We rent driverless trucks to factories and warehouses by the month, and hirers now ask for one that stacks pallets.
We need a laser-guided counterbalanced pallet forklift that moves between sites and survives careless neighbours.

1. Volume and price: 200 trucks a year, at about €90,000 each.
2. Load: 1,200 kg, centred 500 mm ahead of the forks' upright face.
3. Pallets: EUR pallets, and steel pallets 1,300 mm deep and 1,780 mm wide, laden to 500 kg. Their decks are 130 mm above the floor, and their feet stand more than 550 mm from the middle.
4. Lift: the forks' top face goes from 60 mm or less to at least 2,700 mm, laden, in 25 s. The first 1,300 mm of lift must not make the truck taller.
5. Placing: at least 60 mm of sideways correction each way with the truck standing.
6. Room: doors 2,400 mm high, gates 1,250 mm wide, a goods lift 3,500 mm deep that takes 4,000 kg. It must turn inside a 4.2 m circle.
7. Duty: 0.9 m/s laden on level concrete, 10 to 40 °C, about 20 lifts an hour, an 8-hour shift between charges. It docks by itself at our 48 V chargers.
8. Guidance: hirers' wall reflectors cover heights from 1.8 to 2.2 m.
9. Attachments: our spare forks fit ISO 2328 class 2.
10. Safety: ISO 3691-4. A person on either side can stop it by hand. A raised load stays up without power and can then be lowered by hand.
11. Hard use: it gets knocked, and roofs drip on it. Our fitters change tyres and the drive on site with hand tools and a hoist, without welding.
12. Maker: a truck builder with cutting, bending, welding, machining and coating in house, and the usual outside foundries, forges, moulders, extruders, gear cutters, platers and electronics assemblers.

The designer's answer:

**What the load does to the truck**

1. Load case. The fork face stands 196 mm ahead of the front axle, so the rated load tips with 1,200 × 0.696 = 835 kg·m. The mass budget is 2,000 kg. The pieces now sum to about 2,300 kg, an estimate until the first truck is weighed, so plate must be cut or the budget raised; I size wheels for 3,500 kg laden.

2. Counterweight. With the centre of mass about 630 mm behind the front axle (estimate), 2,300 × 0.63 = 1,450 kg·m, or 1.7 times the tipping moment. At 2,000 kg it would be 1.5. The 200 kg battery does part of this work. A cast counterweight needs a pattern and heavy machining; I use about 350 kg of flame-cut S235 blocks. Half lies under the battery and half round the drive wheel, which needs the weight for grip.

**Three wheels, one of them working**

3. Drive layout. Two driven front wheels would steer by speed difference, but need two motors, gearboxes and controllers, and a rear castor. The price decides for one steered and driven rear wheel, 230 × 75 mm, and two fixed 200 × 90 mm front wheels. Steered to 90°, it turns the truck about the middle of the front axle.

4. Traction. The motor gives 5 N m; through 28:1 at 0.9 that is 126 N m, or 1.1 kN at the tread. Rolling takes 3,500 × 9.81 × 0.02 = 0.7 kN. A spur pair (20:80) and a bevel pair (6:42) make the ratio. The motor stands still on the drive plate, so no cable crosses the steering axis.

5. Steering. Turning on the spot needs about 0.7 × 10.3 kN × 0.075 m / √8 = 190 N m. The servo gives 1.27 × 35 × 6.18 × 0.92 = 253 N m. With 7.2 kN of side grip at the floor, 364 mm lower, the crossed roller bearing sees the equivalent of about 41 kN; it is rated 135 kN static.

6. Braking. A 16 N m spring brake sits on the motor. The front wheel boxes are 99 mm wide inside for 90 mm wheels, which leaves no room for brakes there. Travelling scanners first, braking loads the drive wheel. Forks first it unloads it, so that direction is held to 0.3 m/s; at 7% of the weight as drag (estimate) it stops in 0.3² / (2 × 0.69) = 0.07 m.

**A mast that clears a 2.4 m door**

7. Stages. A one-stage mast for forks at 2,700 mm would stand about 3.1 m high, since the carrier rises 412 mm above the forks' top face. A plain two-stage mast grows as soon as the forks rise. I choose two stages with full free lift: 1,460 mm inside the inner mast, then 1,490 mm of mast travel.

8. Free lift. One ram of 63 mm bore lifts a chain wheel, and the forks move twice its stroke. Load, carriage and forks pull (1,200 + 219 kg) × 9.81 = 13.9 kN, so the ram needs 27.8 kN plus its head: 90 bar. It stands 75 mm off centre, so that the chain drops to the carriage's middle. The BL644 chain is ordered to break at 89 kN or more, a factor of 6.4.

9. Mast lift. Two 35 mm plungers give 1,924 mm² × 10 MPa = 19.2 kN at 100 bar; the moving masses need about 16.2 kN.

10. Rails. Channels in S355 with 18 mm walls guide 77.7 mm rollers. The load's moment about the chain is 11.77 kN × 0.776 m = 9.1 kN m; over 340 mm and two rails that is 13.4 kN a carriage roller, with forks and carriage still to add. The rollers are rated 75 kN static; the track is the limit.

11. No tilt. Nothing in the brief asks for it, and tilt rams cost money. The mast hangs in capped trunnions, its foot is shimmed plumb and bolted, and the roof frame ties its top to the rear posts.

12. Side shift. The fork carrier slides on a 50 mm shaft and leans on two acetal pads. About 55 kN of bearing forces × 0.13 ask 7 kN; the 50/25 cylinder gives at least 14.7 kN at 100 bar. The forks lock at four spacings, the widest for the steel pallets and the narrowest for EUR pallets.

**Seeing, and being knocked**

13. Guidance. The navigation laser looks out at 2,000 to 2,050 mm, over the lowered mast (1,977 mm with screw heads) and under the roof frame (2,100 mm). The polycarbonate roof keeps drips off it and the control box.

14. People. Two safety scanners sit in notched rear corners. A contact edge runs round the sill's rear and flanks. At the rear the roof overhangs it by 36 mm, so there the scanners must stop the truck before a wall. Four stop buttons, two a side, drop the contactor and brake.

15. Chassis. A 25 mm base plate and 20 mm side frames take knocks that thin covers would not.

**Lines that follow 3 m of lift**

16. Three hoses and the fork cable hang in an 80 mm radius loop behind the free-lift ram (the largest hose allows 65 mm); three of the four then pass over a pulley on the ram's head. Seat valves hold the load without power, and hand knobs lower it. Suction is DN19, at 0.9 m/s for 15 l/min.

17. The motors' 48 V runs through a 160 A fuse, a disconnect switch and a contactor; an isolated converter feeds the 24 V side.

**How it is made, at 200 a year**

- Chassis, mast ties, carriage, carrier: mostly laser-cut plate, some bent, tapped and welded. This asks for flat outlines and needs no special dies.
- Rails, bars, posts, roof frame: sawn stock and tube.
- Pins, axles, ram ends, wheel centres: turned.
- Two gearbox cases: ductile iron, sand cast with 1.5° draft, then bored.
- Gears: turned and hobbed; the bevel pair is bought.
- Rear cover: vacuum-formed ABS with 3° draft.
- Manifold: bored aluminium.
- Bought: forks, motors, reducer, bearings, tyres, chain, pump, valves, battery, controllers, sensors, lamps.

**Order of assembly and service**

1. Weld and paint the chassis; fit front wheels, doors, contact edge and scanners.
2. Fit rear weights, power panel, pump, manifold, tank, ballast and battery.
3. Build the drive unit on the bench and lower it on to its walls; six M12 screws hold it.
4. Nest carriage and masts, bolt in the top rollers, lower the mast into its saddles, shim the foot, then hang carrier and forks.
5. Fit posts, control box and roof; run the cables and hoses, tension the chain, fill and bleed the hydraulics; close the covers.

For service, the drive wheel comes off with five nuts, and a front wheel once its axle is drawn outward. The drive unit lifts out whole, but only after the covers, roof, control box, deck bridge and battery switch are unscrewed.

**Check against the brief**

- Load: pressure met by calculation, 90 bar against the relief valve's 110; strength and stability (1.7, estimate) to be tested.
- Pallets: met. The forks reach 480 mm from their middle, 70 mm short of the steel pallets' feet; at the narrowest notch they span 140 to 240 mm, inside a EUR pallet's openings (72 to 300 mm).
- Lift: met, 51 to 3,001 mm (asked: 60 to 2,700); 1,460 mm before the truck grows (1,300); 5.14 l / 15 l/min = 21 s (25).
- Sideways: met, ±75 mm against 60.
- Room: met. Height 2,159 mm of 2,400, width 1,106 mm of 1,250 with the forks shifted, length 3,164 mm, or 3,348 mm with a steel pallet, of 3,500, turning circle 3.7 m of 4.2. A steel pallet on the forks is itself wider than the gates.
- Goods lift: about 3,500 kg laden of 4,000, to be weighed.
- Speed: met scanners first, at 1 m/s; missed forks first, at 0.3 m/s. Question to the buyer: may all longer laden runs go scanners first, with forks first kept for picking up and setting down? If not, the front wheels need brakes and wider boxes.
- Shift: not shown. 14.4 kWh × 0.8 / 1.4 kW (assumed average) = 8.2 h against 8; the draw at 20 lifts an hour must be worked out, then tested. Docking contacts are fitted; their place must be matched to the chargers.
- Temperature: suction at 10 °C is close to the pump's limit (estimate); the loss must be worked out, and the line widened if it is too high; this and cooling at 40 °C are to be tested.
- Reflectors: met with the forks low, but for a strip behind each roof support, the spot lamp and the radio; a raised load or mast hides part of the view ahead, and whether enough reflectors remain is to be tested.
- Class 2 forks (carrier 407 mm high), hand stops (two a side), load held and lowered without power (seat valves, knobs), drip cover over the control gear (1,598 × 1,080 mm), site repairs (wheels, with their bonded treads, and drive unit unscrew): met.
- Knocks: not shown; blows on sill and roof edge are to be worked out.
- ISO 3691-4: not met until front scanners are fitted, then to be tested. No safety scanner looks past the forks, and the notches leave a blind wedge along each flank; the contact edge, which ends at the front wheel boxes, and 0.3 m/s in turns reduce that risk. Safety scanners at the front must watch the way past the forks and both wedges; their places, and how high the forks must ride to clear their view, are to be worked out. Near the floor, carrier and pallet hide that view, so people must be kept out of the places where the truck picks up and sets down.
- Price: not costed, which must be done before release. One drive, no tilt, plate without special dies and flame-cut ballast serve it.

Still open, with too little in hand:
- Roller pressure on the track reaches about 770 MPa, with rolling-out expected at 800 (estimates, to be tested). The rails need a harder steel.
- A front tyre sees about 1,640 of its 1,700 kg with the load fully shifted (estimate, to be weighed). It needs a higher-rated tread.

**One chain, and no eyes past the forks**

There is a single lift chain with no second to catch the load, so its wear is checked at each service, and it is replaced at 3% stretch. Its factor of 6.4 compares with the 5 that is usual for forklift chains.

The front scanners are not in the model that follows, and they hold up its release.

design.py (build123d, millimetres) builds the pieces and their assembly, and ends with product, the parts list, where each made piece names the folder of its shop programs. Its other words: bodies: what moves as one, the first standing still; joins: how the copies of a body hold; joints: a tree, each at 0 in the pose drawn; stops: copies that meet at the end of a range; couples: gears, screws, belts and cables; rolls: how it runs on the floor; cables: drawn only; order: each copy with the way it comes from, and how far; show: about six seconds of the product at work; along: threaded on before the wire is fixed; carries: the load of its use; yearly: how many are made in a year; spec: the ratings, loads, sizes and flows of such a product; drives: what moves each axis; tools: tool points with their payload; tolerances: datums, sizes and fits that matter, by piece. Part 1 of 8:

FILE: design.py
"""Counterbalanced laser-guided pallet forklift, 1200 kg at 500 mm, two-stage full-free mast with side shift."""

import math
from functools import cache

from build123d import *

# x runs from the sill's rear edge toward the forks. Chassis, mast and guard plates are dimensioned from that datum and the floor.

# Body
SILL_Z, BASE_T = 100, 25
SILL_HALF, SILL_REAR_HALF, SILL_CORNER_X, SILL_END, SILL_R = 529, 326, 178, 1620, 60
SIDE, SIDE_TOP, SKIN_T = 420, 740, 5
FRAME_T, FRAME_X, FRAME_TOP = 20, 385, 728
FRAME_OUT = SIDE - SKIN_T
FRAME_IN = FRAME_OUT - FRAME_T
SKIRT_X, SKIRT_R, SKIRT_TOP = 52, 168, 250
SKIRT_END, CORNER_Y, SKIN_X = SKIRT_X + SKIRT_R, SIDE - SKIRT_R, 225
NOTCH_TOP, NOTCH_ANGLE, SCANNER_WALL_R = 215, 35, 133
SCANNER_OUT, SCANNER_TOP, HOOD_SCREW_Y, HOOD_SCREW_Z, SCANNER_SCREW_Y = 50, 205, 50, 178, 20
HOOD_HALF, HOOD_SHEET, CHEEK_SCREW_DROP, DISPLAY, DISPLAY_DROP, TONGUE_Z, TONGUE_T = 38, 3, 16, (48, 18), 20, 111, 4
DOOR_X, DOOR_W, DOOR_LOW, DOOR_TOP, DOOR_T, DOOR_GAP, DOOR_LAP = (543, 1345), 238, 136, 616, 3, 2, 12
LATCH_Z, LATCH_W, LATCH_L, LATCH_HOLE, CAM_RISE, CAM_T = 552, 28, 88, (22, 76), 24, 3
EYE_X, EYE_W, EYE_LOW, EYE_Z, EYE_T = 848, 62, 656, 822, 12
CHARGER_X, CHARGER_Z, CHARGER_SCREW = 298, 188, (62, 18)
TRUNNION_X, TRUNNION_Z, TRUNNION_D, CAP_BOLT_PITCH, EAR_X = 1583, 697, 40, 76, (1522, 1645)
REAR_BULKHEAD_X, REAR_BULKHEAD_T, FRONT_BULKHEAD_X, FRONT_BULKHEAD_T = 680, 12, 1490, 20
DECK_Z, DECK_T, DECK_X, DECK_SCREW_Y = 824, 2.5, (470, 1510), 200
DECK_EDGE, DECK_KNEE, DECK_FLAT = (419.5, 742), (385, 790), 240
HANDLE_X, DECK_STOP_X, PENDANT_LEAD_AT = (570, 850, 1300), 1440, (580, 310)
COVER_END, COVER_T, COVER_TOP, COVER_SHOULDER, COVER_DRAFT = 383, 4, 814, 730, 3
COVER_SCREW_AT, KNOB_AT = (-33, 190), (-168, -150)
COVER_TAB_T, COVER_HOOK_X, COVER_HOOK_Y, COVER_HOOK_W = 6, 76, 100, 60
BUMPER_OUT, BUMPER_H, BUMPER_END, BUMPER_SCREW_X, BUMPER_SCREW_Y = 22, 28, 1640, (300, 900, 1500), 160
BALLAST_X, BALLAST_L, BALLAST_HALF, BALLAST_T, SLABS, BALLAST_BOLT = 935, 470, 385, 30, 2, (170, 340)
# Half of the ballast stands round the drive wheel, which alone brakes: it keeps 440 kg on it under the rated load
TAIL_WEIGHT_X, TAIL_WEIGHT, SIDE_WEIGHT_AT, SIDE_WEIGHT = 116, (370, 500, 50, 130), (582, 320), (185, 310, 120, 55)  # length, height, thickness, and a bolt's way from the middle
SWITCH_SINK, SWITCH_BRACKET_X, SWITCH_BRACKET_T, SWITCH_SCREW, KNOB_HOLE = 28, 170, 5, 18, 22
KNOB_STEM, KNOB_RISE, KNOB_STROKE = 16, 20, 10  # the stem stands that far out of the cover while the battery is on
TETHER_X, TETHER_Z = 60, 645  # from a door's middle, and from the floor
BATTERY, TRAY_T = (450, 600, 460), 3
BATTERY_Z = SILL_Z + SLABS * BALLAST_T + TRAY_T

# Load wheels
AXLE_X, LOAD_WHEEL_D, LOAD_WHEEL_W, LOAD_HUB_D, AXLE_D, AXLE_SCREW = 1740, 200, 90, 160, 35, 28
AXLE_Z, AXLE_SEAT, CHEEK_T, HOOD_X, HOOD_TOP, HOOD_T = LOAD_WHEEL_D / 2, 45, 15, 1605, 218, 10
CHEEK_IN = SILL_HALF - CHEEK_T
LOAD_WHEEL_Y = (FRAME_OUT + CHEEK_IN) / 2
NOSE = [(SILL_END, SILL_Z), (SILL_END, 38), (1778, 38, 45), (1812, 110, 60), (1738, HOOD_TOP, 10)]

# Drive unit
STEER_X, WHEEL_D, WHEEL_W, RIM_D, WHEEL_STUD_R, WHEEL_WELL_R = 350, 230, 75, 180, 50, 210
WHEEL_Z = WHEEL_D / 2
MODULE, PINION_TEETH, GEAR_TEETH, STEER_TEETH, RING_TEETH, BACKLASH = 2, 20, 80, 22, 136, 0.12
BEVEL_MODULE, BEVEL_TEETH, BEVEL_ADDENDA, BEVEL_SHIFT, BEVEL_BACKLASH = 3, (6, 42), (1.25, 0.3), 0.5, 0.2
GEAR_Y, STEER_Y = MODULE * (PINION_TEETH + GEAR_TEETH) / 2, -MODULE * (STEER_TEETH + RING_TEETH) / 2
NOSE_Y, POT_Y, CASE_Y, POT_R, COVER_SCREW_R, TOWER_HALF = 5, 45, 140, 88, 79, 58
SPUR_Z, SPUR_H, SPUR_FLOOR, SPUR_RELIEF, LID_T, RING_T, SLEW_B, ADAPTER_T, DRIVE_PLATE_T = 236, 64, 24, 3, 25, 25, 28, 5, 25
LID_Z = SPUR_Z + SPUR_H
RING_Z = LID_Z + LID_T
SLEW_Z = RING_Z + RING_T
DRIVE_PLATE_Z = SLEW_Z + SLEW_B + ADAPTER_T
MOTOR_Z = DRIVE_PLATE_Z + DRIVE_PLATE_T
SLEW_D, SLEW_OUTER_R, SLEW_INNER_R, SLEW_HOLES = 240, 108.5, 69.5, 12
RING_CUP, RING_FACE, RING_PILOT, RING_SPIGOT, SPIGOT_RELIEF = 24, 25, 180, 3, 0.5
RING_POCKET = RING_SPIGOT + SPIGOT_RELIEF  # the spigot only centres; the ring gear seats on the face under its screws
MOTOR_PILOT, MOTOR_SCREW, MOTOR_H, BRAKE_H, BRAKE_SCREW_R = 110, 70, 230, 48, 56
MOTOR_SHAFT, MOTOR_SHOULDER, COUPLING_KEY, COUPLING_TEETH, COUPLING_SCREW_Z, SLEEVE_LAP = (19, 40), 8, 25, 20, 9, 16
REDUCER_PILOT, REDUCER_SCREW_R, REDUCER_SHAFT, REDUCER_COLLAR = 80, 50, (22, 48), (30, 12)  # frame size 090
REDUCER_POCKET, REDUCER_SINK = 122, 12
REDUCER_Z = MOTOR_Z - REDUCER_SINK
DRIVE_WALL_Y, DRIVE_WALL_T, DRIVE_WALL_X, DRIVE_BOLT_X = 237.5, 25, 200, (-120, 0, 120)
TOWER_SCREWS = [(x, y) for x in (-40, 40) for y in (76, 124)]
LID_SCREWS = [(0, 194), (81, 147), (-81, 147), (85, 56), (-85, 56), (32, -32), (-32, -32)]
LID_DOWELS, RING_DOWELS, FLAG_AT, BREATHER_AT = [(59, 15), (-59, 15)], [(94, -54)], (0, 127), (30, 174)
LEVEL_ANGLE, LEVEL_Z, SHIM_T = 60, 36, 1

# Mast
# The guard ties the mast's top to the rear posts, so the mast doesn't tilt. It hangs in its trunnions; the foot is shimmed, set plumb and bolted.
RAIL_X, RAIL_TRACK, RAIL_FLANGE, RAIL_WALL, RAIL_LOW = 1687, 79, 56, 18, 45
RAIL_DEPTH = RAIL_TRACK + 2 * RAIL_WALL
RAIL_BACK, RAIL_FRONT = RAIL_X - RAIL_DEPTH / 2, RAIL_X + RAIL_DEPTH / 2
OUTER_Y, INNER_Y, CARRIAGE_Y, OUTER_TOP, INNER_TOP = 348, 288, 228, 1880, 1940
MAST_STROKE, FREE_DOWN, FREE_UP, SHIFT = 1490, 384, 1076, 75
MAST_ROLLER_Z, CARRIAGE_ROLLER_Z, STUB_D, STUB_DEPTH = (80, 340), (482, 822), 20, 8
TOP_ROLLER_AT, TOP_BOLT, TRACK_W, TRACK_LOW, TRACK_GAP = (1707, 1925), (20, 25, 16, 22), 40, 385, 2.5  # the bolt: shoulder and thread, each with its length
BAND_X, BAND_T, BAND_Z, BAND_END, GUARD_BOLT_Y, GUARD_BOLT_Z, SLING_AT = 1448, 12, (1640, 1962), 1680, (-295, 0, 295), (1817, 1938), (1577, 1886)
FOOT_X, FOOT_BOLT_X, FOOT_BOLT_Y, FOOT_SHIM_L, FOOT_SHIM_T, TIE_T = 1515, 1545, (-250, -190, 190, 250), 140, 2, 25
FOOT_Z = SILL_Z + FOOT_SHIM_T
TIE_X, TIE_HALF, LOW_TIE_Z, MID_TIE_Z, STAY_Z = 1590, 275, 140, 905, 1560
TIE_WEB_X, TIE_WEB_H, WEB_T = 1611, 260, 12
WEB_GAP_Y, WEB_GAP_H = (-225, 20), 65
MAST_RAM_AT, FREE_RAM_AT = (1598, 308), (1660, 75)
RAM_BASE_H, GLAND_IN, GLAND_HEAD, COLLAR_H, PORT_Z, FREE_PORT_ANGLE = 55, 45, 25, 60, 36, 100
RAMS = {"mast": dict(rod=35, tube=50, wall=5, collar=60, thread=48, foot=10, stroke=MAST_STROKE), "free": dict(rod=50, tube=73, wall=5, collar=82, thread=68, foot=20, stroke=(FREE_DOWN + FREE_UP) / 2)}
MAST_RAM_Z, FREE_RAM_Z, PLUNGER_LEAD = FOOT_Z + TIE_T, LOW_TIE_Z + TIE_T, 2.5
HEAD_Z, HEAD_GAP, HEAD_CHEEK_T, HEAD_BLOCK_T, CHEEK_SCREW, SHEAVE_UP, CHAIN_R, HOSE_PULLEY_Y, HOSE_R = 1235, 42, 10, 15, 24, 110, 75, -160, 56
CHAIN_H, CHAIN_GROOVE, CHAIN_PIN = 18, 34, 7.9  # leaf chain BL644, ISO 4347 LH1244: its plates' height, the room for its 30.8 mm pins, and their diameter
CLEVIS_W, CLEVIS_SLOT, CLEVIS_FINGER, CLEVIS_PIN_L = 32, 7, 6.4, 36  # the chain anchor's head, for the inner link of an LH1244
SHEAVE_BUSH = (30, 34, 30)  # bore, outside and length
ENCODER_AT, ENCODER_SCREW, WIRE_OUT, PIN_SCREW, WIRE_POST_L, WIRE_POST_Z = ((1552, -60), (1666, -80)), 38, 18, 24, 35, 725
# The lines to the inner mast hang in a loop behind the free lift's ram. Its bend rises by half the stroke, and stays below the fixed clamp
HOSES = {6: (12, 50), 8: (14, 55), 10: (16, 65)}  # SAE 100R17, 210 bar, by nominal bore: outside diameter and least bend radius
SUCTION_D, SUCTION_BEND = 26, 78  # wire-spiral suction hose DN19
FORK_CABLE_D, SHIFT_HOSE_D = 8, 10
CLAMP_LINE_H, CLAMP_SQUEEZE = 22, 0.3  # a shut clamp's bores are that much smaller than its lines
CLAMP_LINES, CLAMP_SCREW, CLAMP_H = {-12: FORK_CABLE_D, 0: SHIFT_HOSE_D, 12: SHIFT_HOSE_D}, 23, 34  # each line's place and diameter: the fork cable and the side shift's two hoses
LOOP_LINES, LOOP_SCREW, LOOP_CLAMP_H = {-21: FORK_CABLE_D, -9: SHIFT_HOSE_D, 3: SHIFT_HOSE_D, 19: HOSES[10][0]}, 34, 38  # the same, and the free lift's hose
LOOP_R, LOOP_Z, LOOP_SPARE, RISER_Y, HOSE_WAY_Z, BRACKET_T, BRACKET_SCREW_Z = 80, 250, 50, 300, 728, 12, (700, 790)
FIXED_CLAMP_AT = (1543, RISER_Y - 2 * HOSES[10][1] + CLAMP_LINE_H, LOOP_Z + MAST_STROKE / 2 + LOOP_SPARE)
LOOP_CLAMP_AT = (1558, FIXED_CLAMP_AT[1] - 2 * (CLAMP_LINE_H + LOOP_R), 380)

SHAFT_X, SHAFT_Z, SHAFT_D, ROLLER_PLATE_T, CARRIAGE_TIE_X, CARRIAGE_TIE_Z = 1800, 790, 50, 20, 1720, 755
CARRIER_X, CARRIER_T, CARRIER_HALF, CARRIER_LOW, CARRIER_H, BAR_H, LIP, LIP_H = 1855, 46, 480, 440, 407, 73, 16, 13  # ISO 2328 class 2
ANCHOR_Z = CARRIER_LOW + BAR_H
LUG_Y, LUG_T, PAD_Y, PAD_Z, PAD_T, PAD_SCREW, SHIFT_EYES = 110, 40, 240, 478, 10, 30, (182, -218)
KEEP_Y, KEEP_W, KEEP_T, KEEP_PLAY, KEEP_SCREW = 90, 60, 20, 1.5, 16  # the side shifter's lower hooks
FORK_X, FORK_Z, FORK_Y, FORK_T, FORK_W, FORK_L, FORK_TOP, HOOK_H, HOOK_W = CARRIER_X + CARRIER_T, 400, 430, 35, 100, 1170, 885, 38, 60
HEEL_R, TIP_L, TIP_T, TIP_POCKET, TIP_ROOF, TIP_SCREW, LOAD_CENTRE = 20, 260, 18, (48, 17), 6, 12, 500
LEAD_GROOVE, LEAD_Z, FORK_STOP_Y = (6, 8), 600, 469
PALLET_X, PALLET, PALLET_DECK, CARTON, LAYERS = 1990, (1300, 1780, 185), 55, (595, 1570, 130), 9

# Posts, control box and guard
POST_X, POST, POST_OUT, POST_TOP, POST_FOOT_T, POST_BOLT, TUBE_WALL = 425, (80, 30), 414, 1697, 12, (22, -63), 3
POST_Y = POST_OUT - POST[1] / 2
RIVET_NUTS = {5: (7, 10, 1, 9.8, 5.5), 6: (9, 13, 1.5, 11.2, 6.5)}  # hole, head, its height, depth as set, thread length
POST_STOP_Z, RESET_Z, POST_WAY_Z, BOX_SCREW, RIB_SCREW_Z, HOLDER_Z = 1542, 1469, 1615, (24, 112), 765, 1105
BOX_X, BOX_HALF, BOX_Z, BOX_CORNER, BOX_T = (319, 497), POST_OUT - POST[1] - RIVET_NUTS[6][2], (1365, 1750), 55, 3
BOX_MID = sum(BOX_Z) / 2
BOX_DOOR, BOX_PANEL, SCREEN, BUTTON_Y, BUTTON_PITCH, BOX_LATCH_Y, BOX_WINDOW_Y = (606, 333), (408, 222), (192, 138), 146, 58, -261, 285
HINGE_Y, HINGE_DEEP, HINGE_Z, HINGE_GUSSET_Z, DOOR_OPEN = 314, 8, 95, 35, 95.5
PANEL_HOLE = 22.3  # IEC 60947-5-1 mounting hole
LINE_DIP, SPOT_DIP = 60, 30  # the red line falls 0.9 m beside the sill, the spot 3 m behind it
STANCHION_X, STANCHION_Y, STANCHION, FLANGE_D, FLANGE_T, FLANGE_SCREW = 445, 285, 40, 96, 6, 33
NAV_X, NAV_Z, AERIAL_AT, LAMP_Z, CAMERA_X, CAMERA_SCREW = 385, 1950, (396, 318), (2010, 1925, 1860), 350, 45
ROOF_Z, ROOF_BAR, ROOF_X, ROOF_HALF, ROOF_CORNER, ROOF_CROSS_X = 2100, (40, 50), (-50, 1460), 484, 130, 945
SHEET_X, SHEET_HALF, SHEET_T, SHEET_SCREW_Y, RADIO_X, RADIO_SCREW = (-58, 1540), 540, 4, 400, 805, 92
GUARD_PLATE_T, GUSSET_T = 8, 5

# Hydraulics and electrics
PUMP_AT, PUMP_BRACKET_H, PUMP_BRACKET_T, MOUNT_H, MOUNT_PITCH, PUMP_FOOT, PUMP_SCREW = (1330, -70), 200, 8, 30, (170, 150), (90, 163), 60
TANK_AT, TANK, TANK_WALL, TANK_H, TANK_PLATE_T, TANK_LID_T, TANK_SCREW, TANK_CAP = (1315, 250), 200, 5, 340, 6, 10, (118, 70), 48  # 12 l; the rams take 5.2
MANIFOLD_AT, MANIFOLD, VALVE_X, VALVE_PITCH, MANIFOLD_SCREW = (-265, 470), (240, 90, 90), -65, 50, (107, 33)
# Size 08 cartridge cavities, 3/4-16 UNF, two-way and four-way: each bore's diameter and depth, and the depths of the side ports, from the seat
CAVITY_THREAD, CAVITY_CORE, CAVITY_LEAD, CAVITY_PORTS = (19.05, 25.4 / 16, 13), (17.5, 19), 1, (14.5, 28.5, 43)
CAVITY_MOUTH, VALVE_NECK, VALVE_RING = (20.6, 2.5, 15), (16.7, 3.2), (16.36, 2.21)  # the mouth to ISO 11926-1 (SAE J1926) size 8: diameter, depth and cone; the neck and the O-ring 908 that seal in it
CAVITY_BORES = {2: [(12.7, 28)], 4: [(15.87, 33), (14.27, 47), (12.7, 56)]}
SHIFT_VALVE_SINK, SHIFT_VALVE_POCKET, TANK_GALLERY_Z, TANK_LINK_X, GALLERY_D, LINK_D, SIDE_PORT_D = 10, 56, 16, -95, 9, 7, 6
BOARD_AT, BOARD, BOARD_SCREW, STANDOFF = (200, 620), (150, 100), (70, 45), 10
BOARD_SOCKETS = {"supply": (-58, -18), "mast": (-20, -37), "free lift": (4, -37), "shift": (30, -37), "lower": (50, -37), "encoders": (58, 18), "sensors": (0, 38)}
PANEL_Z, PANEL, PANEL_T, PANEL_SCREW = 570, (740, 290), 8, (355, 130)
MODULES = {  # y, z on the power panel; width, height, depth
    "Traction controller": (-265, 640, 150, 120, 55), "Pump controller": (-85, 640, 150, 120, 55), "Steering drive": (80, 640, 110, 80, 35), "Converter": (250, 640, 160, 90, 45),
    "Contactor": (-270, 495, 80, 60, 70), "Main fuse": (-130, 495, 120, 36, 40), "Branch fuses": (30, 495, 120, 36, 40), "Safety controller": (240, 495, 150, 100, 70)}
COMPUTER_Y, COMPUTER, FAN_Y, FAN_SCREW, BACK_SCREW = -40, (230, 150, 55), 270, 35.75, (200, 172)

EDGE_BREAK = 0.3  # ground at 45 degrees on the cut edges that a hand meets, before the coat; they are drawn square
PITCH = {3: 0.5, 4: 0.7, 5: 0.8, 6: 1, 8: 1.25, 10: 1.5, 12: 1.75, 16: 2}
CLEAR = {3: 3.4, 4: 4.5, 5: 5.5, 6: 6.6, 8: 9, 10: 11, 12: 13.5, 16: 17.5}
UP, DOWN, FORE, AFT, FAR, NEAR = (0, 0, 1), (0, 0, -1), (1, 0, 0), (-1, 0, 0), (0, 1, 0), (0, -1, 0)
SIDES = (-1, 1)
CUT = Mode.SUBTRACT


# ---- Sketches and features that many pieces share

def outline(*corners):
    """A closed outline; a third number rounds that corner."""
    spots, ends = [Vector(c[0], c[1]) for c in corners], []
    for k, c in enumerate(corners):
        here = spots[k]
        back, on = (spots[k - 1] - here).normalized(), (spots[(k + 1) % len(spots)] - here).normalized()
        if len(c) > 2 and c[2]:
            half = math.acos(back.dot(on)) / 2
            leg = c[2] / math.tan(half)
            ends.append((here + back * leg, here + (back + on).normalized() * (c[2] / math.sin(half) - c[2]), here + on * leg))
        else:
            ends.append((here,))
    edges = []
    for this, following in zip(ends, ends[1:] + ends[:1]):
        if len(this) == 3:
            edges.append(Edge.make_three_point_arc(*this))
        if (this[-1] - following[0]).length > 1e-6:
            edges.append(Edge.make_line(this[-1], following[0]))
    face = Face(Wire(edges))
    return face if face.normal_at().Z > 0 else -face


def twin(*corners):
    """The corners of an outline that is symmetric about its upright axis, from those of its right half."""
    return [*corners, *[(-c[0], *c[1:]) for c in reversed(corners)]]


def folded(t, r, *line):
    """The section of a sheet t thick that lies to the left of a line and is bent at its corners to the inside radius r."""
    spots = [Vector(*p) for p in line]
    ways = [(b - a).normalized() for a, b in zip(spots, spots[1:])]
    right, left = [], []
    for p, a, b in zip(spots, ways[:1] + ways, ways + ways[-1:]):
        turn = a.cross(b).Z
        q = p + Vector(-a.Y - b.Y, a.X + b.X) * (t / (1 + a.dot(b)))
        bent = abs(turn) > 1e-6
        right.append((p.X, p.Y, bent * (r + t * (turn > 0))))
        left.append((q.X, q.Y, bent * (r + t * (turn < 0))))
    return outline(*right, *reversed(left))


def gear_outline(teeth):
    """Involute teeth of 20 degrees, 2.25 modules deep, one of them on +x."""
    pitch = MODULE * teeth / 2
    base, root, tip = pitch * math.cos(math.radians(20)), pitch - 1.25 * MODULE, pitch + MODULE
    involute = lambda r: math.tan(a := math.acos(min(base / r, 1))) - a
    half = lambda r: (math.pi * MODULE / 2 - BACKLASH) / (2 * pitch) + involute(pitch) - involute(r)
    spot = lambda r, a: Vector(r * math.cos(a), r * math.sin(a))
    low, edges = max(base, root + 0.3 * MODULE), []
    foot = half(low) + 0.2 * MODULE / root
    for k in range(teeth):
        a = 2 * math.pi * k / teeth
        rise, fall = ([spot(root, a + s * foot), *[spot(r, a + s * half(r)) for r in (low, pitch, tip)]] for s in SIDES)
        edges += [Edge.make_line(*rise[:2]), Edge.make_three_point_arc(*rise[1:]), Edge.make_line(rise[3], fall[3]), Edge.make_three_point_arc(*fall[:0:-1]), Edge.make_line(fall[1], fall[0]),
                  Edge.make_line(fall[0], spot(root, a + 2 * math.pi / teeth - foot))]
    return Face(Wire(edges))


def grid(x, y, about=(0, 0)):
    return [(about[0] + a * x, about[1] + b * y) for a in SIDES for b in SIDES]


def ring(r, count, start=0):
    return [(r * math.cos(a := math.radians(start + 360 * k / count)), r * math.sin(a)) for k in range(count)]


def holes(d, spots):
    """Round holes in the sketch that is open."""
    with Locations(*spots):
        Circle(d / 2, mode=CUT)


def windows(w, h, r, spots):
    with Locations(*spots):
        RectangleRounded(w, h, r, mode=CUT)


def turned(profile, mode=Mode.ADD):
    """Revolves a profile of (radius, z) about z."""
    revolve(Plane.XZ * outline(*profile), Axis.Z, mode=mode)


def block(x0, x1, y0, y1, z0, z1, r=0, mode=Mode.ADD):
    """A block with upright corners of radius r."""
    extrude(Pos(0, 0, z0) * outline((x0, y0, r), (x1, y0, r), (x1, y1, r), (x0, y1, r)), z1 - z0, dir=UP, mode=mode)


def boss(d, at, along, length, mode=Mode.ADD):
    add(Solid.make_cylinder(d / 2, length, Plane(at, z_dir=along)), mode=mode)


def drilled(d, at, along, depth):
    boss(d, at, along, depth, CUT)


def tapped(d, at, along, depth, pitch=None):
    """A blind thread with its core hole three pitches deeper."""
    pitch = pitch or PITCH[d]
    drilled(d, at, along, depth)
    drilled(round(d - pitch, 1), at, along, depth + 3 * pitch)


def centre_hole(z, way):
    """DIN 332 A, 60 degrees, in the end at z."""
    add(Solid.make_cone(2.02, 0.01, 3.48, Plane((0, 0, z), z_dir=way)), mode=CUT)


def keyseat(width, length, z, floor):
    """A DIN 6885 keyseat on the +x side of a shaft along z."""
    with BuildSketch(Plane.YZ.offset(floor)) as seat:
        with Locations((0, z)):
            SlotOverall(length, width, rotation=90)
    extrude(seat.sketch, width, mode=CUT)


def sleeve(bore, outer, length, lead=0.5):
    a, b = bore / 2, outer / 2
    return [(a + lead, 0), (b - lead, 0), (b, lead), (b, length - lead), (b - lead, length), (a + lead, length), (a, length - lead), (a, lead)]


# ---- Places

def facing(at, way, x=None):
    """A piece's z along that way."""
    return Plane(at, x_dir=x or (FAR if abs(way[0]) > 0.9 else FORE), z_dir=way).location


def upright(y, t, x=0, z=0):
    """A plate drawn in x and z, on each side of the truck, from y outward."""
    return [facing((x, -y, z), NEAR), facing((x, y + t, z), NEAR)]


def across(x, y=0, z=0):
    """A plate drawn in y and z, from x forward."""
    return facing((x, y, z), FORE)


def outward(x, y, z):
    """On each side of the truck, with z pointing out and y up."""
    return [facing((x, s * y, z), (0, s, 0), (-s, 0, 0)) for s in SIDES]


def on(places, spots, z=0, turn=(0, 0, 0)):
    """Spots in the plane z of each of those places."""
    return [place * Location((p[0], p[1], p[2] if len(p) > 2 else z), turn) for place in places for p in spots]


TRUCK = [Location()]
OVER = (180, 0, 0)


# ---- Standard parts

@cache
def make_cap_screw(d, length):
    head, key = {3: (5.5, 2.5), 4: (7, 3), 5: (8.5, 4), 6: (10, 5), 8: (13, 6), 10: (16, 8), 12: (18, 10), 16: (24, 14)}[d]
    with BuildPart() as screw:
        turned([(0, -length), (0.42 * d, -length), (d / 2, 0.08 * d - length), (d / 2, 0), (head / 2, 0), (head / 2, 0.9 * d), (head / 2 - 0.1 * d, d), (0, d)])
        with BuildSketch(Plane.XY.offset(d)):
            RegularPolygon(key / 2, 6, major_radius=False)
        extrude(amount=-0.55 * d, mode=CUT)
    return screw.part


@cache
def make_button_screw(d, length):
    head, high, key = {4: (7.6, 2.2, 2.5), 5: (9.5, 2.75, 3), 6: (10.5, 3.3, 4), 8: (14, 4.4, 5)}[d]
    with BuildPart() as screw:
        turned([(0, -length), (0.42 * d, -length), (d / 2, 0.08 * d - length), (d / 2, 0), (head / 2, 0), (head / 2, 0.2 * high), (0.36 * head, 0.72 * high), (0.62 * key, high), (0, high)])
        with BuildSketch(Plane.XY.offset(high)):
            RegularPolygon(key / 2, 6, major_radius=False)
        extrude(amount=-0.6 * high, mode=CUT)
    return screw.part


@cache
def make_hex_bolt(d, length):
    flats, high = {6: (10, 4), 8: (13, 5.3), 10: (16, 6.4), 12: (18, 7.5), 16: (24, 10)}[d]
    with BuildPart() as bolt:
        with BuildSketch():
            RegularPolygon(flats / 2, 6, major_radius=False)
        extrude(amount=high)
        boss(d, (0, 0, 0), DOWN, length)
    return bolt.part


@cache
def make_set_screw(d, length):
    with BuildPart() as screw:
        turned([(0, -length), (0.38 * d, -length), (d / 2, 0.12 * d - length), (d / 2, 0), (0, 0)])
        with BuildSketch():
            RegularPolygon(d / 4, 6, major_radius=False)
        extrude(amount=-0.39 * length, mode=CUT)
    return screw.part


@cache
def make_nut(d, flats, high):
    with BuildPart() as nut:
        with BuildSketch():
            RegularPolygon(flats / 2, 6, major_radius=False)
            Circle(d / 2, mode=CUT)
        extrude(amount=high)
    return nut.part


@cache
def make_pin(d, low, high):
    with BuildPart() as pin:
        turned([(0, low), (d / 2 - 0.5, low), (d / 2, low + 0.5), (d / 2, high - 0.5), (d / 2 - 0.5, high), (0, high)])
    return pin.part


@cache
def make_ring(bore, outer, width):
    """A bush, washer, wiper or one-piece bearing."""
    with BuildPart() as part:
        turned(sleeve(bore, outer, width, min(0.5, width / 8, (outer - bore) / 10)))
    return part.part


@cache
def make_o_ring(bore, cord):
    with BuildPart() as o_ring:
        Torus((bore + cord) / 2, cord / 2)
    return o_ring.part


@cache
def make_lock_nut(d, flats, high, total):
    with BuildPart() as nut:
        add(make_nut(d, flats, high))
        turned([(d / 2, high), (0.47 * flats, high), (0.4 * flats, total), (d / 2, total)])  # holds the nylon ring
    return nut.part


@cache
def make_rivet_nut(d):
    """As set, without the fold behind the sheet"""
    hole, head, high, deep, thread = RIVET_NUTS[d]
    with BuildPart() as nut:
        turned([(d / 2, -deep), (hole / 2 - 0.4, -deep), (hole / 2, 0.4 - deep), (hole / 2, 0), (head / 2, 0), (head / 2, high), (0.4 * hole, high), (0.4 * hole, thread - deep), (d / 2, thread - deep)])
    return nut.part


@cache
def make_standoff(d, flats, length, stud):
    with BuildPart() as standoff:
        with BuildSketch():
            RegularPolygon(flats / 2, 6, major_radius=False)
        extrude(amount=length)
        boss(d, (0, 0, 0), DOWN, stud)
        drilled(d, (0, 0, length), DOWN, stud + 1)
    return standoff.part


@cache
def make_key(w, h, length, edge):
    with BuildPart() as key:
        with BuildSketch():
            SlotOverall(length, w)
        extrude(amount=h)
        chamfer(key.faces().sort_by(Axis.Z)[0].edges() + key.faces().sort_by(Axis.Z)[-1].edges(), edge)
    return key.part


CIRCLIPS = {40: (18.75, 1.75, 6, 4.4, 5.6, 5, 2.5), 20: (9.5, 1.2, 4, 2.6, 3.6, 4, 2)}  # DIN 471 by shaft: groove radius, thickness, lug, back, gap, ear, plier hole


def circlip_groove(d, z):
    root, t = CIRCLIPS[d][:2]
    return [(d / 2, z), (root, z), (root, z + t + 0.1), (d / 2, z + t + 0.1)]


@cache
def make_circlip(d):
    inner, t, lug, wide, gap, ear, hole = CIRCLIPS[d]
    out = gap / 2 + ear / 2
    with BuildPart() as clip:
        with BuildSketch() as blank:
            with Locations((0, 0.2 * wide)):
                Circle(inner + 0.8 * wide)
            with Locations((-out, -0.6 * inner), (out, -0.6 * inner)):
                Rectangle(ear, inner + lug, align=(Align.CENTER, Align.MAX))
            Circle(inner + lug, mode=Mode.INTERSECT)
            Circle(inner, mode=CUT)
            Rectangle(gap, inner + 2 * lug, align=(Align.CENTER, Align.MAX), mode=CUT)
            fillet(blank.vertices(), 0.15 * wide)
            holes(hole, [(s * out, -math.sqrt((inner + lug - hole) ** 2 - out**2)) for s in SIDES])  # for the pliers
        extrude(amount=t)
    return clip.part


@cache
def make_bearing_inner(bore, outer, width):
    land = bore / 2 + 0.16 * (outer - bore)
    with BuildPart() as inner:
        turned([(bore / 2, 0), (land, 0), (land, 0.3 * width), (land + 0.12 * width, width / 2), (land, 0.7 * width), (land, width), (bore / 2, width)])  # the ridge is the row of balls
    return inner.part


@cache
def make_bearing_outer(bore, outer, width):
    land, rim = bore / 2 + 0.16 * (outer - bore) + 0.05, outer / 2 - 0.12 * (outer - bore)
    with BuildPart() as ring_:
        turned([(land, 0.5), (rim, 0.5), (rim, 0), (outer / 2 - 0.3, 0), (outer / 2, 0.3), (outer / 2, width - 0.3), (outer / 2 - 0.3, width), (rim, width), (rim, width - 0.5), (land, width - 0.5),
                (land, 0.7 * width), (land + 0.12 * width, width / 2), (land, 0.3 * width)])
    return ring_.part


TAPER_ANGLE = 13.856
TAPER_SHEETS = {  # by bore: inner and outer ring's width, corner radius, roller diameter, rollers, their lean, the cones' apex, from there to a roller
    40: (18, 16, 1.5, 9.4, 17, 11.992, -131.026, 144.387), 30: (16, 14, 1, 7.5, 16, 11.927, -100.123, 111.295), 25: (15, 13, 1, 6.3, 16, 11.92, -82.89, 93.2)}


@cache
def make_taper_cup(bore, outer, width):
    _, wide, corner, *_, apex, _ = TAPER_SHEETS[bore]
    race = lambda z: (0.04 + (z - apex) * math.tan(math.radians(TAPER_ANGLE)), z)
    with BuildPart() as cup:
        turned([race(0), (outer / 2, 0, corner), (outer / 2, wide), race(wide)])
    return cup.part


@cache
def make_taper_cone(bore, outer, width):
    wide, _, corner, roller, count, lean, apex, reach = TAPER_SHEETS[bore]
    taper, long = math.radians(TAPER_ANGLE - lean), 0.68 * wide
    low, high = width - 0.87 * wide, width - 0.19 * wide
    small, large = ((z - apex) * math.tan(math.radians(lean) - taper) + 0.05 for z in (low, high))
    cage, flare = (bore + outer) / 4 + 0.2 * roller, 0.41 * wide * math.tan(math.radians(lean))
    with BuildPart() as cone:
        with Locations((0, 0, (low + high) / 2)):
            Cone(cage - flare, cage + flare, 0.82 * wide)
            Cone(cage - flare - 0.12 * roller, cage + flare - 0.12 * roller, 0.82 * wide, mode=CUT)
        with Locations(*[Rot(0, 0, 360 * k / count) * Pos(0, 0, apex) * Rot(0, lean, 0) * Pos(0, 0, reach) for k in range(count)]):
            Cone((reach - long / 2) * math.tan(taper), (reach + long / 2) * math.tan(taper), long)
        turned([(bore / 2, width - wide), (small + 0.12 * roller, width - wide), (small + 0.12 * roller, low), (small, low), (large, high), (large + 0.35 * roller, high), (large + 0.35 * roller, width), (bore / 2, width, corner)])
    return cone.part


@cache
def make_lip_seal(shaft, outer, width):
    r, h = shaft / 2, (outer - shaft) / 2
    with BuildPart() as seal:
        turned([(r + 0.22 * h, 0), (r + 0.93 * h, 0), (r + h, 0.1 * width), (r + h, width), (r + 0.72 * h, width), (r + 0.72 * h, 0.4 * width), (r + 0.35 * h, 0.4 * width), (r + 0.35 * h, 0.95 * width),
                (r + 0.15 * h, 0.95 * width), (r, 0.72 * width)])
    return seal.part


@cache
def make_shoulder_screw(d, length, thread, thread_l):
    with BuildPart() as screw:
        turned([(0, -length - thread_l), (thread / 2, -length - thread_l), (thread / 2, -length), (d / 2 - 0.02, -length), (d / 2 - 0.02, 0), (0.75 * d, 0), (0.75 * d, 0.65 * d), (0, 0.65 * d)])
        with BuildSketch(Plane.XY.offset(0.65 * d)):
            RegularPolygon(d / 4, 6, major_radius=False)
        extrude(amount=-0.4 * d, mode=CUT)
    return screw.part


@cache
def make_fitting(d, thread_l, flats, out, bore):
    """A screwed-in hose union, plug or breather; bore 0 for a shut one."""
    with BuildPart() as fitting:
        with BuildSketch():
            RegularPolygon(flats / 2, 6, major_radius=False)
        extrude(amount=min(out, 8))
        boss(d, (0, 0, -thread_l), UP, thread_l + out)
        if bore:
            drilled(bore, (0, 0, -thread_l), UP, thread_l + out)
    return fitting.part


# ---- Chassis

SILL = [(0, SILL_REAR_HALF, SILL_R), (SILL_CORNER_X, SILL_HALF, SILL_R), (SILL_END, SILL_HALF)]
BALLAST_BOLTS = grid(*BALLAST_BOLT, (BALLAST_X, 0))
WEIGHT_BOLTS = [(TAIL_WEIGHT_X, s * TAIL_WEIGHT[3]) for s in SIDES] + grid(SIDE_WEIGHT[3], SIDE_WEIGHT_AT[1], (SIDE_WEIGHT_AT[0], 0))
FOOT_BOLTS = [(FOOT_BOLT_X, y) for y in FOOT_BOLT_Y]
CAP_BOLTS = [TRUNNION_X + s * CAP_BOLT_PITCH / 2 for s in SIDES]
EAR = [(EAR_X[1], 240, 20), (1600, 310, 60), (1600, 520, 60), (EAR_X[1], 605, 40)]
DOOR_Z, DOOR_H = (DOOR_LOW + DOOR_TOP) / 2, DOOR_TOP - DOOR_LOW
DECK_UNDER = DECK_Z - DECK_T
BULKHEAD = twin((FRAME_IN, SILL_Z), (FRAME_IN, 768), (DECK_KNEE[0] - 2, DECK_KNEE[1] - 4), (DECK_FLAT - 4, DECK_UNDER))
BUMPER_Z = SILL_Z - BUMPER_H / 2
HOSE_WAY, HOSE_WAYS = (110, 70), [(-300, 175), (300, 175), (RISER_Y, HOSE_WAY_Z)]
BRACKET_SCREWS = [(FIXED_CLAMP_AT[1] + BRACKET_T / 2, z) for z in BRACKET_SCREW_Z]


@cache
def make_base_plate():
    with BuildPart() as plate:
        with BuildSketch():
            add(outline(*SILL, *[(c[0], -c[1], *c[2:]) for c in reversed(SILL)]))
            holes(2 * WHEEL_WELL_R, [(STEER_X, 0)])
            holes(16, BALLAST_BOLTS + FOOT_BOLTS)
            holes(CLEAR[16], WEIGHT_BOLTS)
            windows(2 * (SILL_END - MAST_RAM_AT[0]) + 26, 26, 12, [(SILL_END, s * MAST_RAM_AT[1]) for s in SIDES])  # room for the heads of the rams' screws
            holes(8, grid(*PUMP_FOOT, PUMP_AT) + grid(*TANK_SCREW, TANK_AT))
        extrude(amount=BASE_T)
        z = BUMPER_Z - SILL_Z + BASE_T
        for s in SIDES:
            tapped(5, (0, s * BUMPER_SCREW_Y, z), FORE, 12)
            for x in BUMPER_SCREW_X:
                tapped(5, (x, s * SILL_HALF, z), (0, -s, 0), 12)
    return plate.part


@cache
def make_side_frame():
    """Carries the mast's trunnion in a saddle and the load axle's inner end"""
    with BuildPart() as frame:
        with BuildSketch():
            add(outline((FRAME_X, SILL_Z), *NOSE, (1660, HOOD_TOP), *EAR, (EAR_X[1], TRUNNION_Z), (EAR_X[0] - 2, TRUNNION_Z), (EAR_X[0] - 2, FRAME_TOP), (FRAME_X, FRAME_TOP)))
            windows(DOOR_W - 2 * DOOR_LAP, DOOR_H - 2 * DOOR_LAP, 10, [(x, DOOR_Z) for x in DOOR_X])
            windows(50, 100, 10, [(POST_X, FRAME_TOP)])  # the cables' way into the post
            holes(TRUNNION_D + 0.3, [(TRUNNION_X, TRUNNION_Z)])
            holes(AXLE_SEAT + 0.3, [(AXLE_X, AXLE_Z)])
            holes(5, [(x + TETHER_X, TETHER_Z) for x in DOOR_X])
        extrude(amount=FRAME_T)
        for x in CAP_BOLTS:
            tapped(10, (x, TRUNNION_Z, FRAME_T / 2), NEAR, 24)
    return frame.part


def skin_sketch():
    with BuildSketch() as skin:
        add(outline((SKIN_X, SILL_Z), (HOOD_X, SILL_Z), (HOOD_X, HOOD_TOP), (EAR_X[1], HOOD_TOP), *EAR, (EAR_X[1], SIDE_TOP, 6), (359, SIDE_TOP, 30), (269, 690, 30), (SKIN_X, SKIRT_TOP)))
        windows(DOOR_W + 2 * DOOR_GAP, DOOR_H + 2 * DOOR_GAP, 6, [(x, DOOR_Z) for x in DOOR_X])
        holes(TRUNNION_D + 2, [(TRUNNION_X, TRUNNION_Z)])
    return skin.sketch


@cache
def make_near_skin():
    with BuildPart() as skin:
        with BuildSketch():
            add(skin_sketch())
            holes(5, grid(*CHARGER_SCREW, (CHARGER_X, CHARGER_Z)))
            windows(80, 28, 6, [(CHARGER_X, CHARGER_Z)])  # for the charging leads
        extrude(amount=SKIN_T)
    return skin.part


@cache
def make_far_skin():
    with BuildPart() as skin:
        extrude(skin_sketch(), SKIN_T)
    return skin.part


@cache
def make_rear_bulkhead():
    with BuildPart() as wall:
        with BuildSketch():
            add(outline(*BULKHEAD))
            windows(230, 56, 20, [(s * 150, 755) for s in SIDES])  # cable ways
            windows(300, 220, 30, [(0, 270)])
            holes(6, grid(*PANEL_SCREW, (0, PANEL_Z)))
        extrude(amount=REAR_BULKHEAD_T)
        for s in SIDES:
            tapped(6, (s * DECK_SCREW_Y, DECK_UNDER, REAR_BULKHEAD_T / 2), NEAR, 13)
    return wall.part


@cache
def make_front_bulkhead():
    with BuildPart() as wall:
        with BuildSketch():
            add(outline(*BULKHEAD))
            windows(*HOSE_WAY, 20, HOSE_WAYS)  # hose and cable ways
            holes(8, grid(*MANIFOLD_SCREW, MANIFOLD_AT))
            holes(CLEAR[6], BRACKET_SCREWS)
        extrude(amount=FRONT_BULKHEAD_T)
        for s in SIDES:
            tapped(6, (s * DECK_SCREW_Y, DECK_UNDER, FRONT_BULKHEAD_T / 2), NEAR, 13)
        for y, z in grid(*BOARD_SCREW, BOARD_AT):
            tapped(3, (y, z, 0), UP, 8)
    return wall.part


@cache
def make_drive_wall():
    with BuildPart() as wall:
        with BuildSketch():
            add(outline((DRIVE_WALL_X, SILL_Z), (REAR_BULKHEAD_X, SILL_Z), (REAR_BULKHEAD_X, 260), (STEER_X + 170, DRIVE_PLATE_Z), (DRIVE_WALL_X, DRIVE_PLATE_Z)))
            windows(200, 130, 30, [(STEER_X, 220)])  # reaches the wheel nuts
        extrude(amount=DRIVE_WALL_T)
        for x in DRIVE_BOLT_X:
            tapped(12, (STEER_X + x, DRIVE_PLATE_Z, DRIVE_WALL_T / 2), NEAR, 24)
    return wall.part


POSTS = [Pos(POST_X, s * POST_Y, 0) * Rot(0, 0, 90 - 90 * s) for s in SIDES]  # +y points out of the truck
POST_BOLTS = [(s * POST_BOLT[0], POST_BOLT[1]) for s in SIDES]


@cache
def make_post_shelf():
    with BuildPart() as shelf:
        with BuildSketch():
            add(outline(*twin((25, -38, 8), (25, FRAME_IN - POST_Y), (60, FRAME_IN - POST_Y), (60, -85, 10))))  # the notch is the cables' way
            holes(10, POST_BOLTS)
        extrude(amount=FRAME_T)
    return shelf.part


@cache
def make_wheel_cheek():
    """Welded on with a dummy axle through it and the side frame, so that the two holes line up."""
    with BuildPart() as cheek:
        with BuildSketch():
            add(outline((HOOD_X, SILL_Z), *NOSE, (HOOD_X, HOOD_TOP, 3 * HOOD_T)))
            holes(AXLE_SEAT + 0.3, [(AXLE_X, AXLE_Z)])
            holes(6, [(AXLE_X, AXLE_Z + s * AXLE_SCREW) for s in SIDES])
        extrude(amount=CHEEK_T)
    return cheek.part


@cache
def make_wheel_hood():
    with BuildPart() as hood:
        extrude(folded(HOOD_T, 2 * HOOD_T, (125, HOOD_TOP - SILL_Z), (0, HOOD_TOP - SILL_Z), (0, 0)), CHEEK_IN - FRAME_OUT)
    return hood.part


CORNERS = [Pos(SKIRT_END, s * CORNER_Y, 0) * Rot(0, 0, 180 - 45 * s) for s in SIDES]  # +x points out of the corner


@cache
def make_skirt():
    reach = 2 * SKIRT_R
    with BuildPart() as skirt:
        extrude(folded(SKIN_T, SKIRT_R - SKIN_T, (SKIN_X, SIDE), (SKIRT_X, SIDE), (SKIRT_X, -SIDE), (SKIN_X, -SIDE)), SKIRT_TOP - SILL_Z)
        for corner in CORNERS:
            extrude(corner * outline((0, 0), *[(reach, s * reach * math.tan(math.radians(NOTCH_ANGLE))) for s in SIDES]), NOTCH_TOP - SILL_Z, mode=CUT)
    return skirt.part


SCANNER_WALLS = [corner * across(SCANNER_WALL_R - SKIN_T) for corner in CORNERS]
HOOD_SCREWS, SCANNER_LEADS = [(s * HOOD_SCREW_Y, HOOD_SCREW_Z) for s in SIDES], [(0, HOOD_SCREW_Z), (78, SILL_Z + 16)]


@cache
def make_scanner_wall():
    with BuildPart() as wall:
        with BuildSketch():
            add(outline(*twin((93.5, SILL_Z), (93.5, SKIRT_TOP - 10))))
            holes(5, HOOD_SCREWS)
            holes(16, SCANNER_LEADS)  # of scanner and bumper
        extrude(amount=SKIN_T)
    return wall.part


@cache
def make_lifting_eye():
    with BuildPart() as eye:
        with BuildSketch():
            SlotCenterToCenter(EYE_Z - EYE_LOW - EYE_W / 2, EYE_W, rotation=90)
            holes(32, [(0, (EYE_Z - EYE_LOW - EYE_W / 2) / 2)])
        extrude(amount=EYE_T)
    return eye.part


CAP_H = SIDE_TOP - 2 - TRUNNION_Z


@cache
def make_trunnion_cap():
    with BuildPart() as cap:
        with BuildSketch():
            add(outline((EAR_X[0] - TRUNNION_X, 0), (EAR_X[1] - TRUNNION_X, 0), (EAR_X[1] - TRUNNION_X, CAP_H, 4), (EAR_X[0] - TRUNNION_X, CAP_H, 4)))
            Circle(TRUNNION_D / 2 + 0.15, mode=CUT)
        extrude(amount=FRAME_T)
        for x in CAP_BOLTS:
            drilled(CLEAR[10], (x - TRUNNION_X, CAP_H, FRAME_T / 2), NEAR, CAP_H)
    return cap.part


@cache
def make_bumper():
    """One half of the contact edge, on its aluminium rail."""
    with BuildPart() as bumper:
        with BuildLine() as edge:
            FilletPolyline((0, 1), *[c[:2] for c in SILL[:2]], (BUMPER_END, SILL_HALF), radius=SILL_R)
        with BuildSketch(Plane((0, 1, 0), x_dir=AFT, z_dir=FAR)):
            add(outline((0, -BUMPER_H / 2), (BUMPER_OUT, -BUMPER_H / 2, 12), (BUMPER_OUT, BUMPER_H / 2, 12), (0, BUMPER_H / 2)))
        sweep(path=edge.wire())
        for at, way in [((0, BUMPER_SCREW_Y, 0), AFT), *[((x, SILL_HALF, 0), FAR) for x in BUMPER_SCREW_X]]:
            drilled(CLEAR[5], at, way, BUMPER_OUT)
            drilled(9.5, Vector(at) + Vector(way) * 6, way, BUMPER_OUT)
    return bumper.part


@cache
def make_counterweight_slab():
    with BuildPart() as slab:
        with BuildSketch():
            RectangleRounded(BALLAST_L, 2 * BALLAST_HALF, 20)
            holes(CLEAR[16], grid(*BALLAST_BOLT))
        extrude(amount=BALLAST_T)
    return slab.part


def weight_block(length, high, thick, bolt):
    """Stands on its edge on the base plate, bolted from below."""
    extrude(outline(*twin((length / 2, 0), (length / 2, high, 10))), thick)
    for s in SIDES:
        tapped(16, (s * bolt, 0, thick / 2), FAR, 28)

@cache
def make_tail_weight():
    with BuildPart() as weight:
        weight_block(*TAIL_WEIGHT)
        for s in SIDES:
            tapped(8, (KNOB_AT[1] + s * SWITCH_SCREW, TAIL_WEIGHT[1], TAIL_WEIGHT[2] / 2), NEAR, 14)
    return weight.part


@cache
def make_side_weight():
    with BuildPart() as weight:
        weight_block(*SIDE_WEIGHT)
    return weight.part


@cache
def make_battery_tray():
    half = BATTERY[0] / 2 + TRAY_T + 5
    with BuildPart() as tray:
        extrude(Plane.XZ * folded(TRAY_T, TRAY_T, (-half, 45), (-half, 0), (half, 0), (half, 45)), BALLAST_HALF - 10, both=True)
        for x, y in grid(*BALLAST_BOLT):
            drilled(CLEAR[16], (x, y, 0), UP, TRAY_T)
    return tray.part


def plug_outline(z):
    """One corner is cut off, so that the plug goes in one way only."""
    return Pos(-150, -175, z) * outline((-20, -40, 3), (20, -40, 3), (20, 40, 3), (-8, 40), (-20, 28))


@cache
def make_battery_plug():
    """Pulled before any work on the 48 V side"""
    with BuildPart() as plug:
        extrude(plug_outline(BATTERY[2]), 20, dir=UP)
        block(-156, -144, -190, -160, BATTERY[2] + 20, BATTERY[2] + 50, 3)  # grip
    return plug.part


@cache
def make_battery():
    l, w, h = BATTERY
    with BuildPart() as battery:
        block(-l / 2 + 4, l / 2 - 4, -w / 2, w / 2, 0, h - 30, 8)
        block(-l / 2, l / 2, -w / 2 - 4, w / 2 + 4, h - 30, h, 10)  # lid
        block(-l / 2 + 20, l / 2 - 20, -w / 2 - 70, w / 2 + 70, 0, 6, 10)  # feet
        for y in (100, 150):
            boss(24, (-150, y, h), UP, 20)  # charging terminals
        block(-175, -125, -220, -130, h, h + 10, 4)  # power socket
        extrude(plug_outline(h), 10, dir=UP, mode=CUT)
        block(-170, -130, 200, 240, h, h + 18, 4)  # CAN socket
        for s in SIDES:
            block(30, 130, s * 280 - 4, s * 280 + 4, h, h + 50)
            drilled(30, (80, s * 280 - 4, h + 26), FAR, 8)  # lifting lugs
        for x, y in grid(*BALLAST_BOLT):
            drilled(CLEAR[16], (x, y, 0), UP, 6)
    return battery.part


# ---- Load wheels

LOAD_BEARING, LOAD_SPAN = (AXLE_D, 72, 17), 85  # the span is taken over both bearings
LOAD_AXLES = outward(AXLE_X, LOAD_WHEEL_Y, AXLE_Z)
# The axle's shoulder, the bearings, the tube and the spacer are drawn together by the end screw. The spacer floats in the side frame, so the welded gap needs no fit.
AXLE_OUT, SPACER_L = SILL_HALF - LOAD_WHEEL_Y, 30
AXLE_SHOULDER, SPACER_END, TUBE_L = LOAD_SPAN / 2 - AXLE_OUT, -LOAD_SPAN / 2 - SPACER_L, LOAD_SPAN - 2 * LOAD_BEARING[2]
AXLE_END = SPACER_END + 1 - AXLE_OUT
LOAD_HUB = [(r, s * z) for s in SIDES for r, z in [(31, LOAD_SPAN / 2 - LOAD_BEARING[2]), (35.99, LOAD_SPAN / 2 - LOAD_BEARING[2]), (35.99, LOAD_WHEEL_W / 2 - 0.8), (36.8, LOAD_WHEEL_W / 2), (LOAD_HUB_D / 2 - 1, LOAD_WHEEL_W / 2), (LOAD_HUB_D / 2, LOAD_WHEEL_W / 2 - 1)][::-s]]
LOAD_AXLE = [(0, AXLE_END), (AXLE_D / 2 - 1, AXLE_END), (AXLE_D / 2, AXLE_END + 1), (AXLE_D / 2, AXLE_SHOULDER), (AXLE_SEAT / 2 - 1, AXLE_SHOULDER), (AXLE_SEAT / 2, AXLE_SHOULDER + 1), (AXLE_SEAT / 2, 0),
             (38, 0), (38, 4), (37, 5), (0, 5)]
AXLE_SPACER = sleeve(AXLE_D + 0.05, AXLE_SEAT, SPACER_L, 1)
AXLE_TUBE = [(18.7, 0), (22.5, 0), (22.5, 4), (30.5, 12), (30.5, TUBE_L - 12), (22.5, TUBE_L - 4), (22.5, TUBE_L), (18.7, TUBE_L), (17.7, TUBE_L - 1), (17.7, 1)]  # its belly keeps it central in the hub


@cache
def make_load_hub():
    with BuildPart() as hub:
        turned(LOAD_HUB)
    return hub.part


@cache
def make_tyre(bore, outer, width):
    grip = bore / 2 + 0.02
    with BuildPart() as tyre:
        turned([(grip, -width / 2), (outer / 2, 2 - width / 2, 6), (outer / 2, width / 2 - 2, 6), (grip, width / 2)])
    return tyre.part


@cache
def make_load_axle():
    with BuildPart() as axle:
        turned(LOAD_AXLE)
        tapped(12, (0, 0, AXLE_END), UP, 28)
        for s in SIDES:
            drilled(CLEAR[6], (0, s * AXLE_SCREW, 5), DOWN, 5)
    return axle.part


@cache
def make_axle_spacer():
    with BuildPart() as spacer:
        turned(AXLE_SPACER)
    return spacer.part


@cache
def make_axle_tube():
    with BuildPart() as tube:
        turned(AXLE_TUBE)
    return tube.part


LOAD_BEARINGS = on(LOAD_AXLES, [(0, 0, -LOAD_SPAN / 2), (0, 0, LOAD_SPAN / 2 - LOAD_BEARING[2])])


# ---- Covers

COVER_ROWS = [  # z, rear face, half width, corner radius, half width and height of the raised centre panel, fall toward the rear
    (SKIRT_TOP + 0.2, SKIRT_X + 1, FRAME_OUT - 1, 160, 165, 3, 0), (COVER_SHOULDER, 104, FRAME_OUT - 1, 160, 200, 14, 0), (COVER_TOP, 170, 356, 105, 200, 14, COVER_DRAFT)]
COVER_ROOF = Pos(COVER_END, 0, COVER_TOP) * Rot(0, -COVER_DRAFT, 0)
COVER_SCREWS_AT = on([COVER_ROOF], [(COVER_SCREW_AT[0], s * COVER_SCREW_AT[1]) for s in SIDES])
KNOB, SWITCH = (on([COVER_ROOF], [KNOB_AT], -below) for below in (COVER_T, SWITCH_SINK))


def cover_section(z, rear, half, r, panel, proud, fall, front):
    side = half + (front - COVER_END) * math.tan(math.radians(COVER_DRAFT)), half - (COVER_END - rear) * math.tan(math.radians(COVER_DRAFT))
    corners = [(front, side[0]), (rear, side[1], r), (rear, panel + 30, 20), (rear - proud, panel, 20)]
    return Pos(COVER_END, 0, z) * Rot(0, -fall, 0) * Pos(-COVER_END, 0, 0) * outline(*corners, *[(c[0], -c[1], *c[2:]) for c in reversed(corners)])


def mixed(share, *rows):
    """A row on the straight line or the parabola that these rows span."""
    while len(rows) > 1:
        rows = [[a + share * (b - a) for a, b in zip(p, q)] for p, q in zip(rows, rows[1:])]
    return rows[0]


@cache
def cover_body(wall=0, front=COVER_END, below=0):
    """The rear cover's outer form, or with a wall the room inside it, carried on forward and downward."""
    inset = lambda row, by, down: (row[0] - down, row[1] + by, row[2] - by, row[3] - by, *row[4:])
    foot, shoulder, brow = (inset(row, wall * by, wall * down) for row, (by, down) in zip(COVER_ROWS, ((1, 0), (1, 0.36), (0.48, 1))))
    start, under, over, edge = mixed(-below / (COVER_SHOULDER - SKIRT_TOP), foot, shoulder), mixed(0.97, foot, shoulder), mixed(0.14, shoulder, brow), mixed(0.88, shoulder, brow)
    with BuildPart() as body:
        for rows in ((start, under), (under, shoulder, over), (over, edge), (edge, mixed(0.98, shoulder, brow), inset(brow, 8, 0))):  # wall, shoulder, slope, brow
            loft([cover_section(*mixed(k / (len(rows) - 1), *rows), front) for k in range(len(rows))])
    return body.part


def corner_arc(s, share):
    """The cover's rounded corner, that far up its slope."""
    return max((e for e in cover_section(*mixed(share, *COVER_ROWS[1:]), COVER_END).edges() if e.geom_type == GeomType.CIRCLE and s * e.center().Y > 0), key=lambda e: e.length)


STRIP_LEADS = [facing(corner_arc(s, 0.35) @ 0.5, (-0.58, 0.58 * s, 0.57)) for s in SIDES]


@cache
def make_rear_cover():
    with BuildPart() as cover:
        add(cover_body())
        add(cover_body(COVER_T, COVER_END + 5, 5), mode=CUT)
        for d, places in ((CLEAR[6], COVER_SCREWS_AT), (KNOB_HOLE, KNOB), (6, STRIP_LEADS)):  # the last lie under the light strips
            for place in places:
                drilled(d, (place * Pos(0, 0, 2 * COVER_T)).position, -place.z_axis.direction, 5 * COVER_T)
    return cover.part
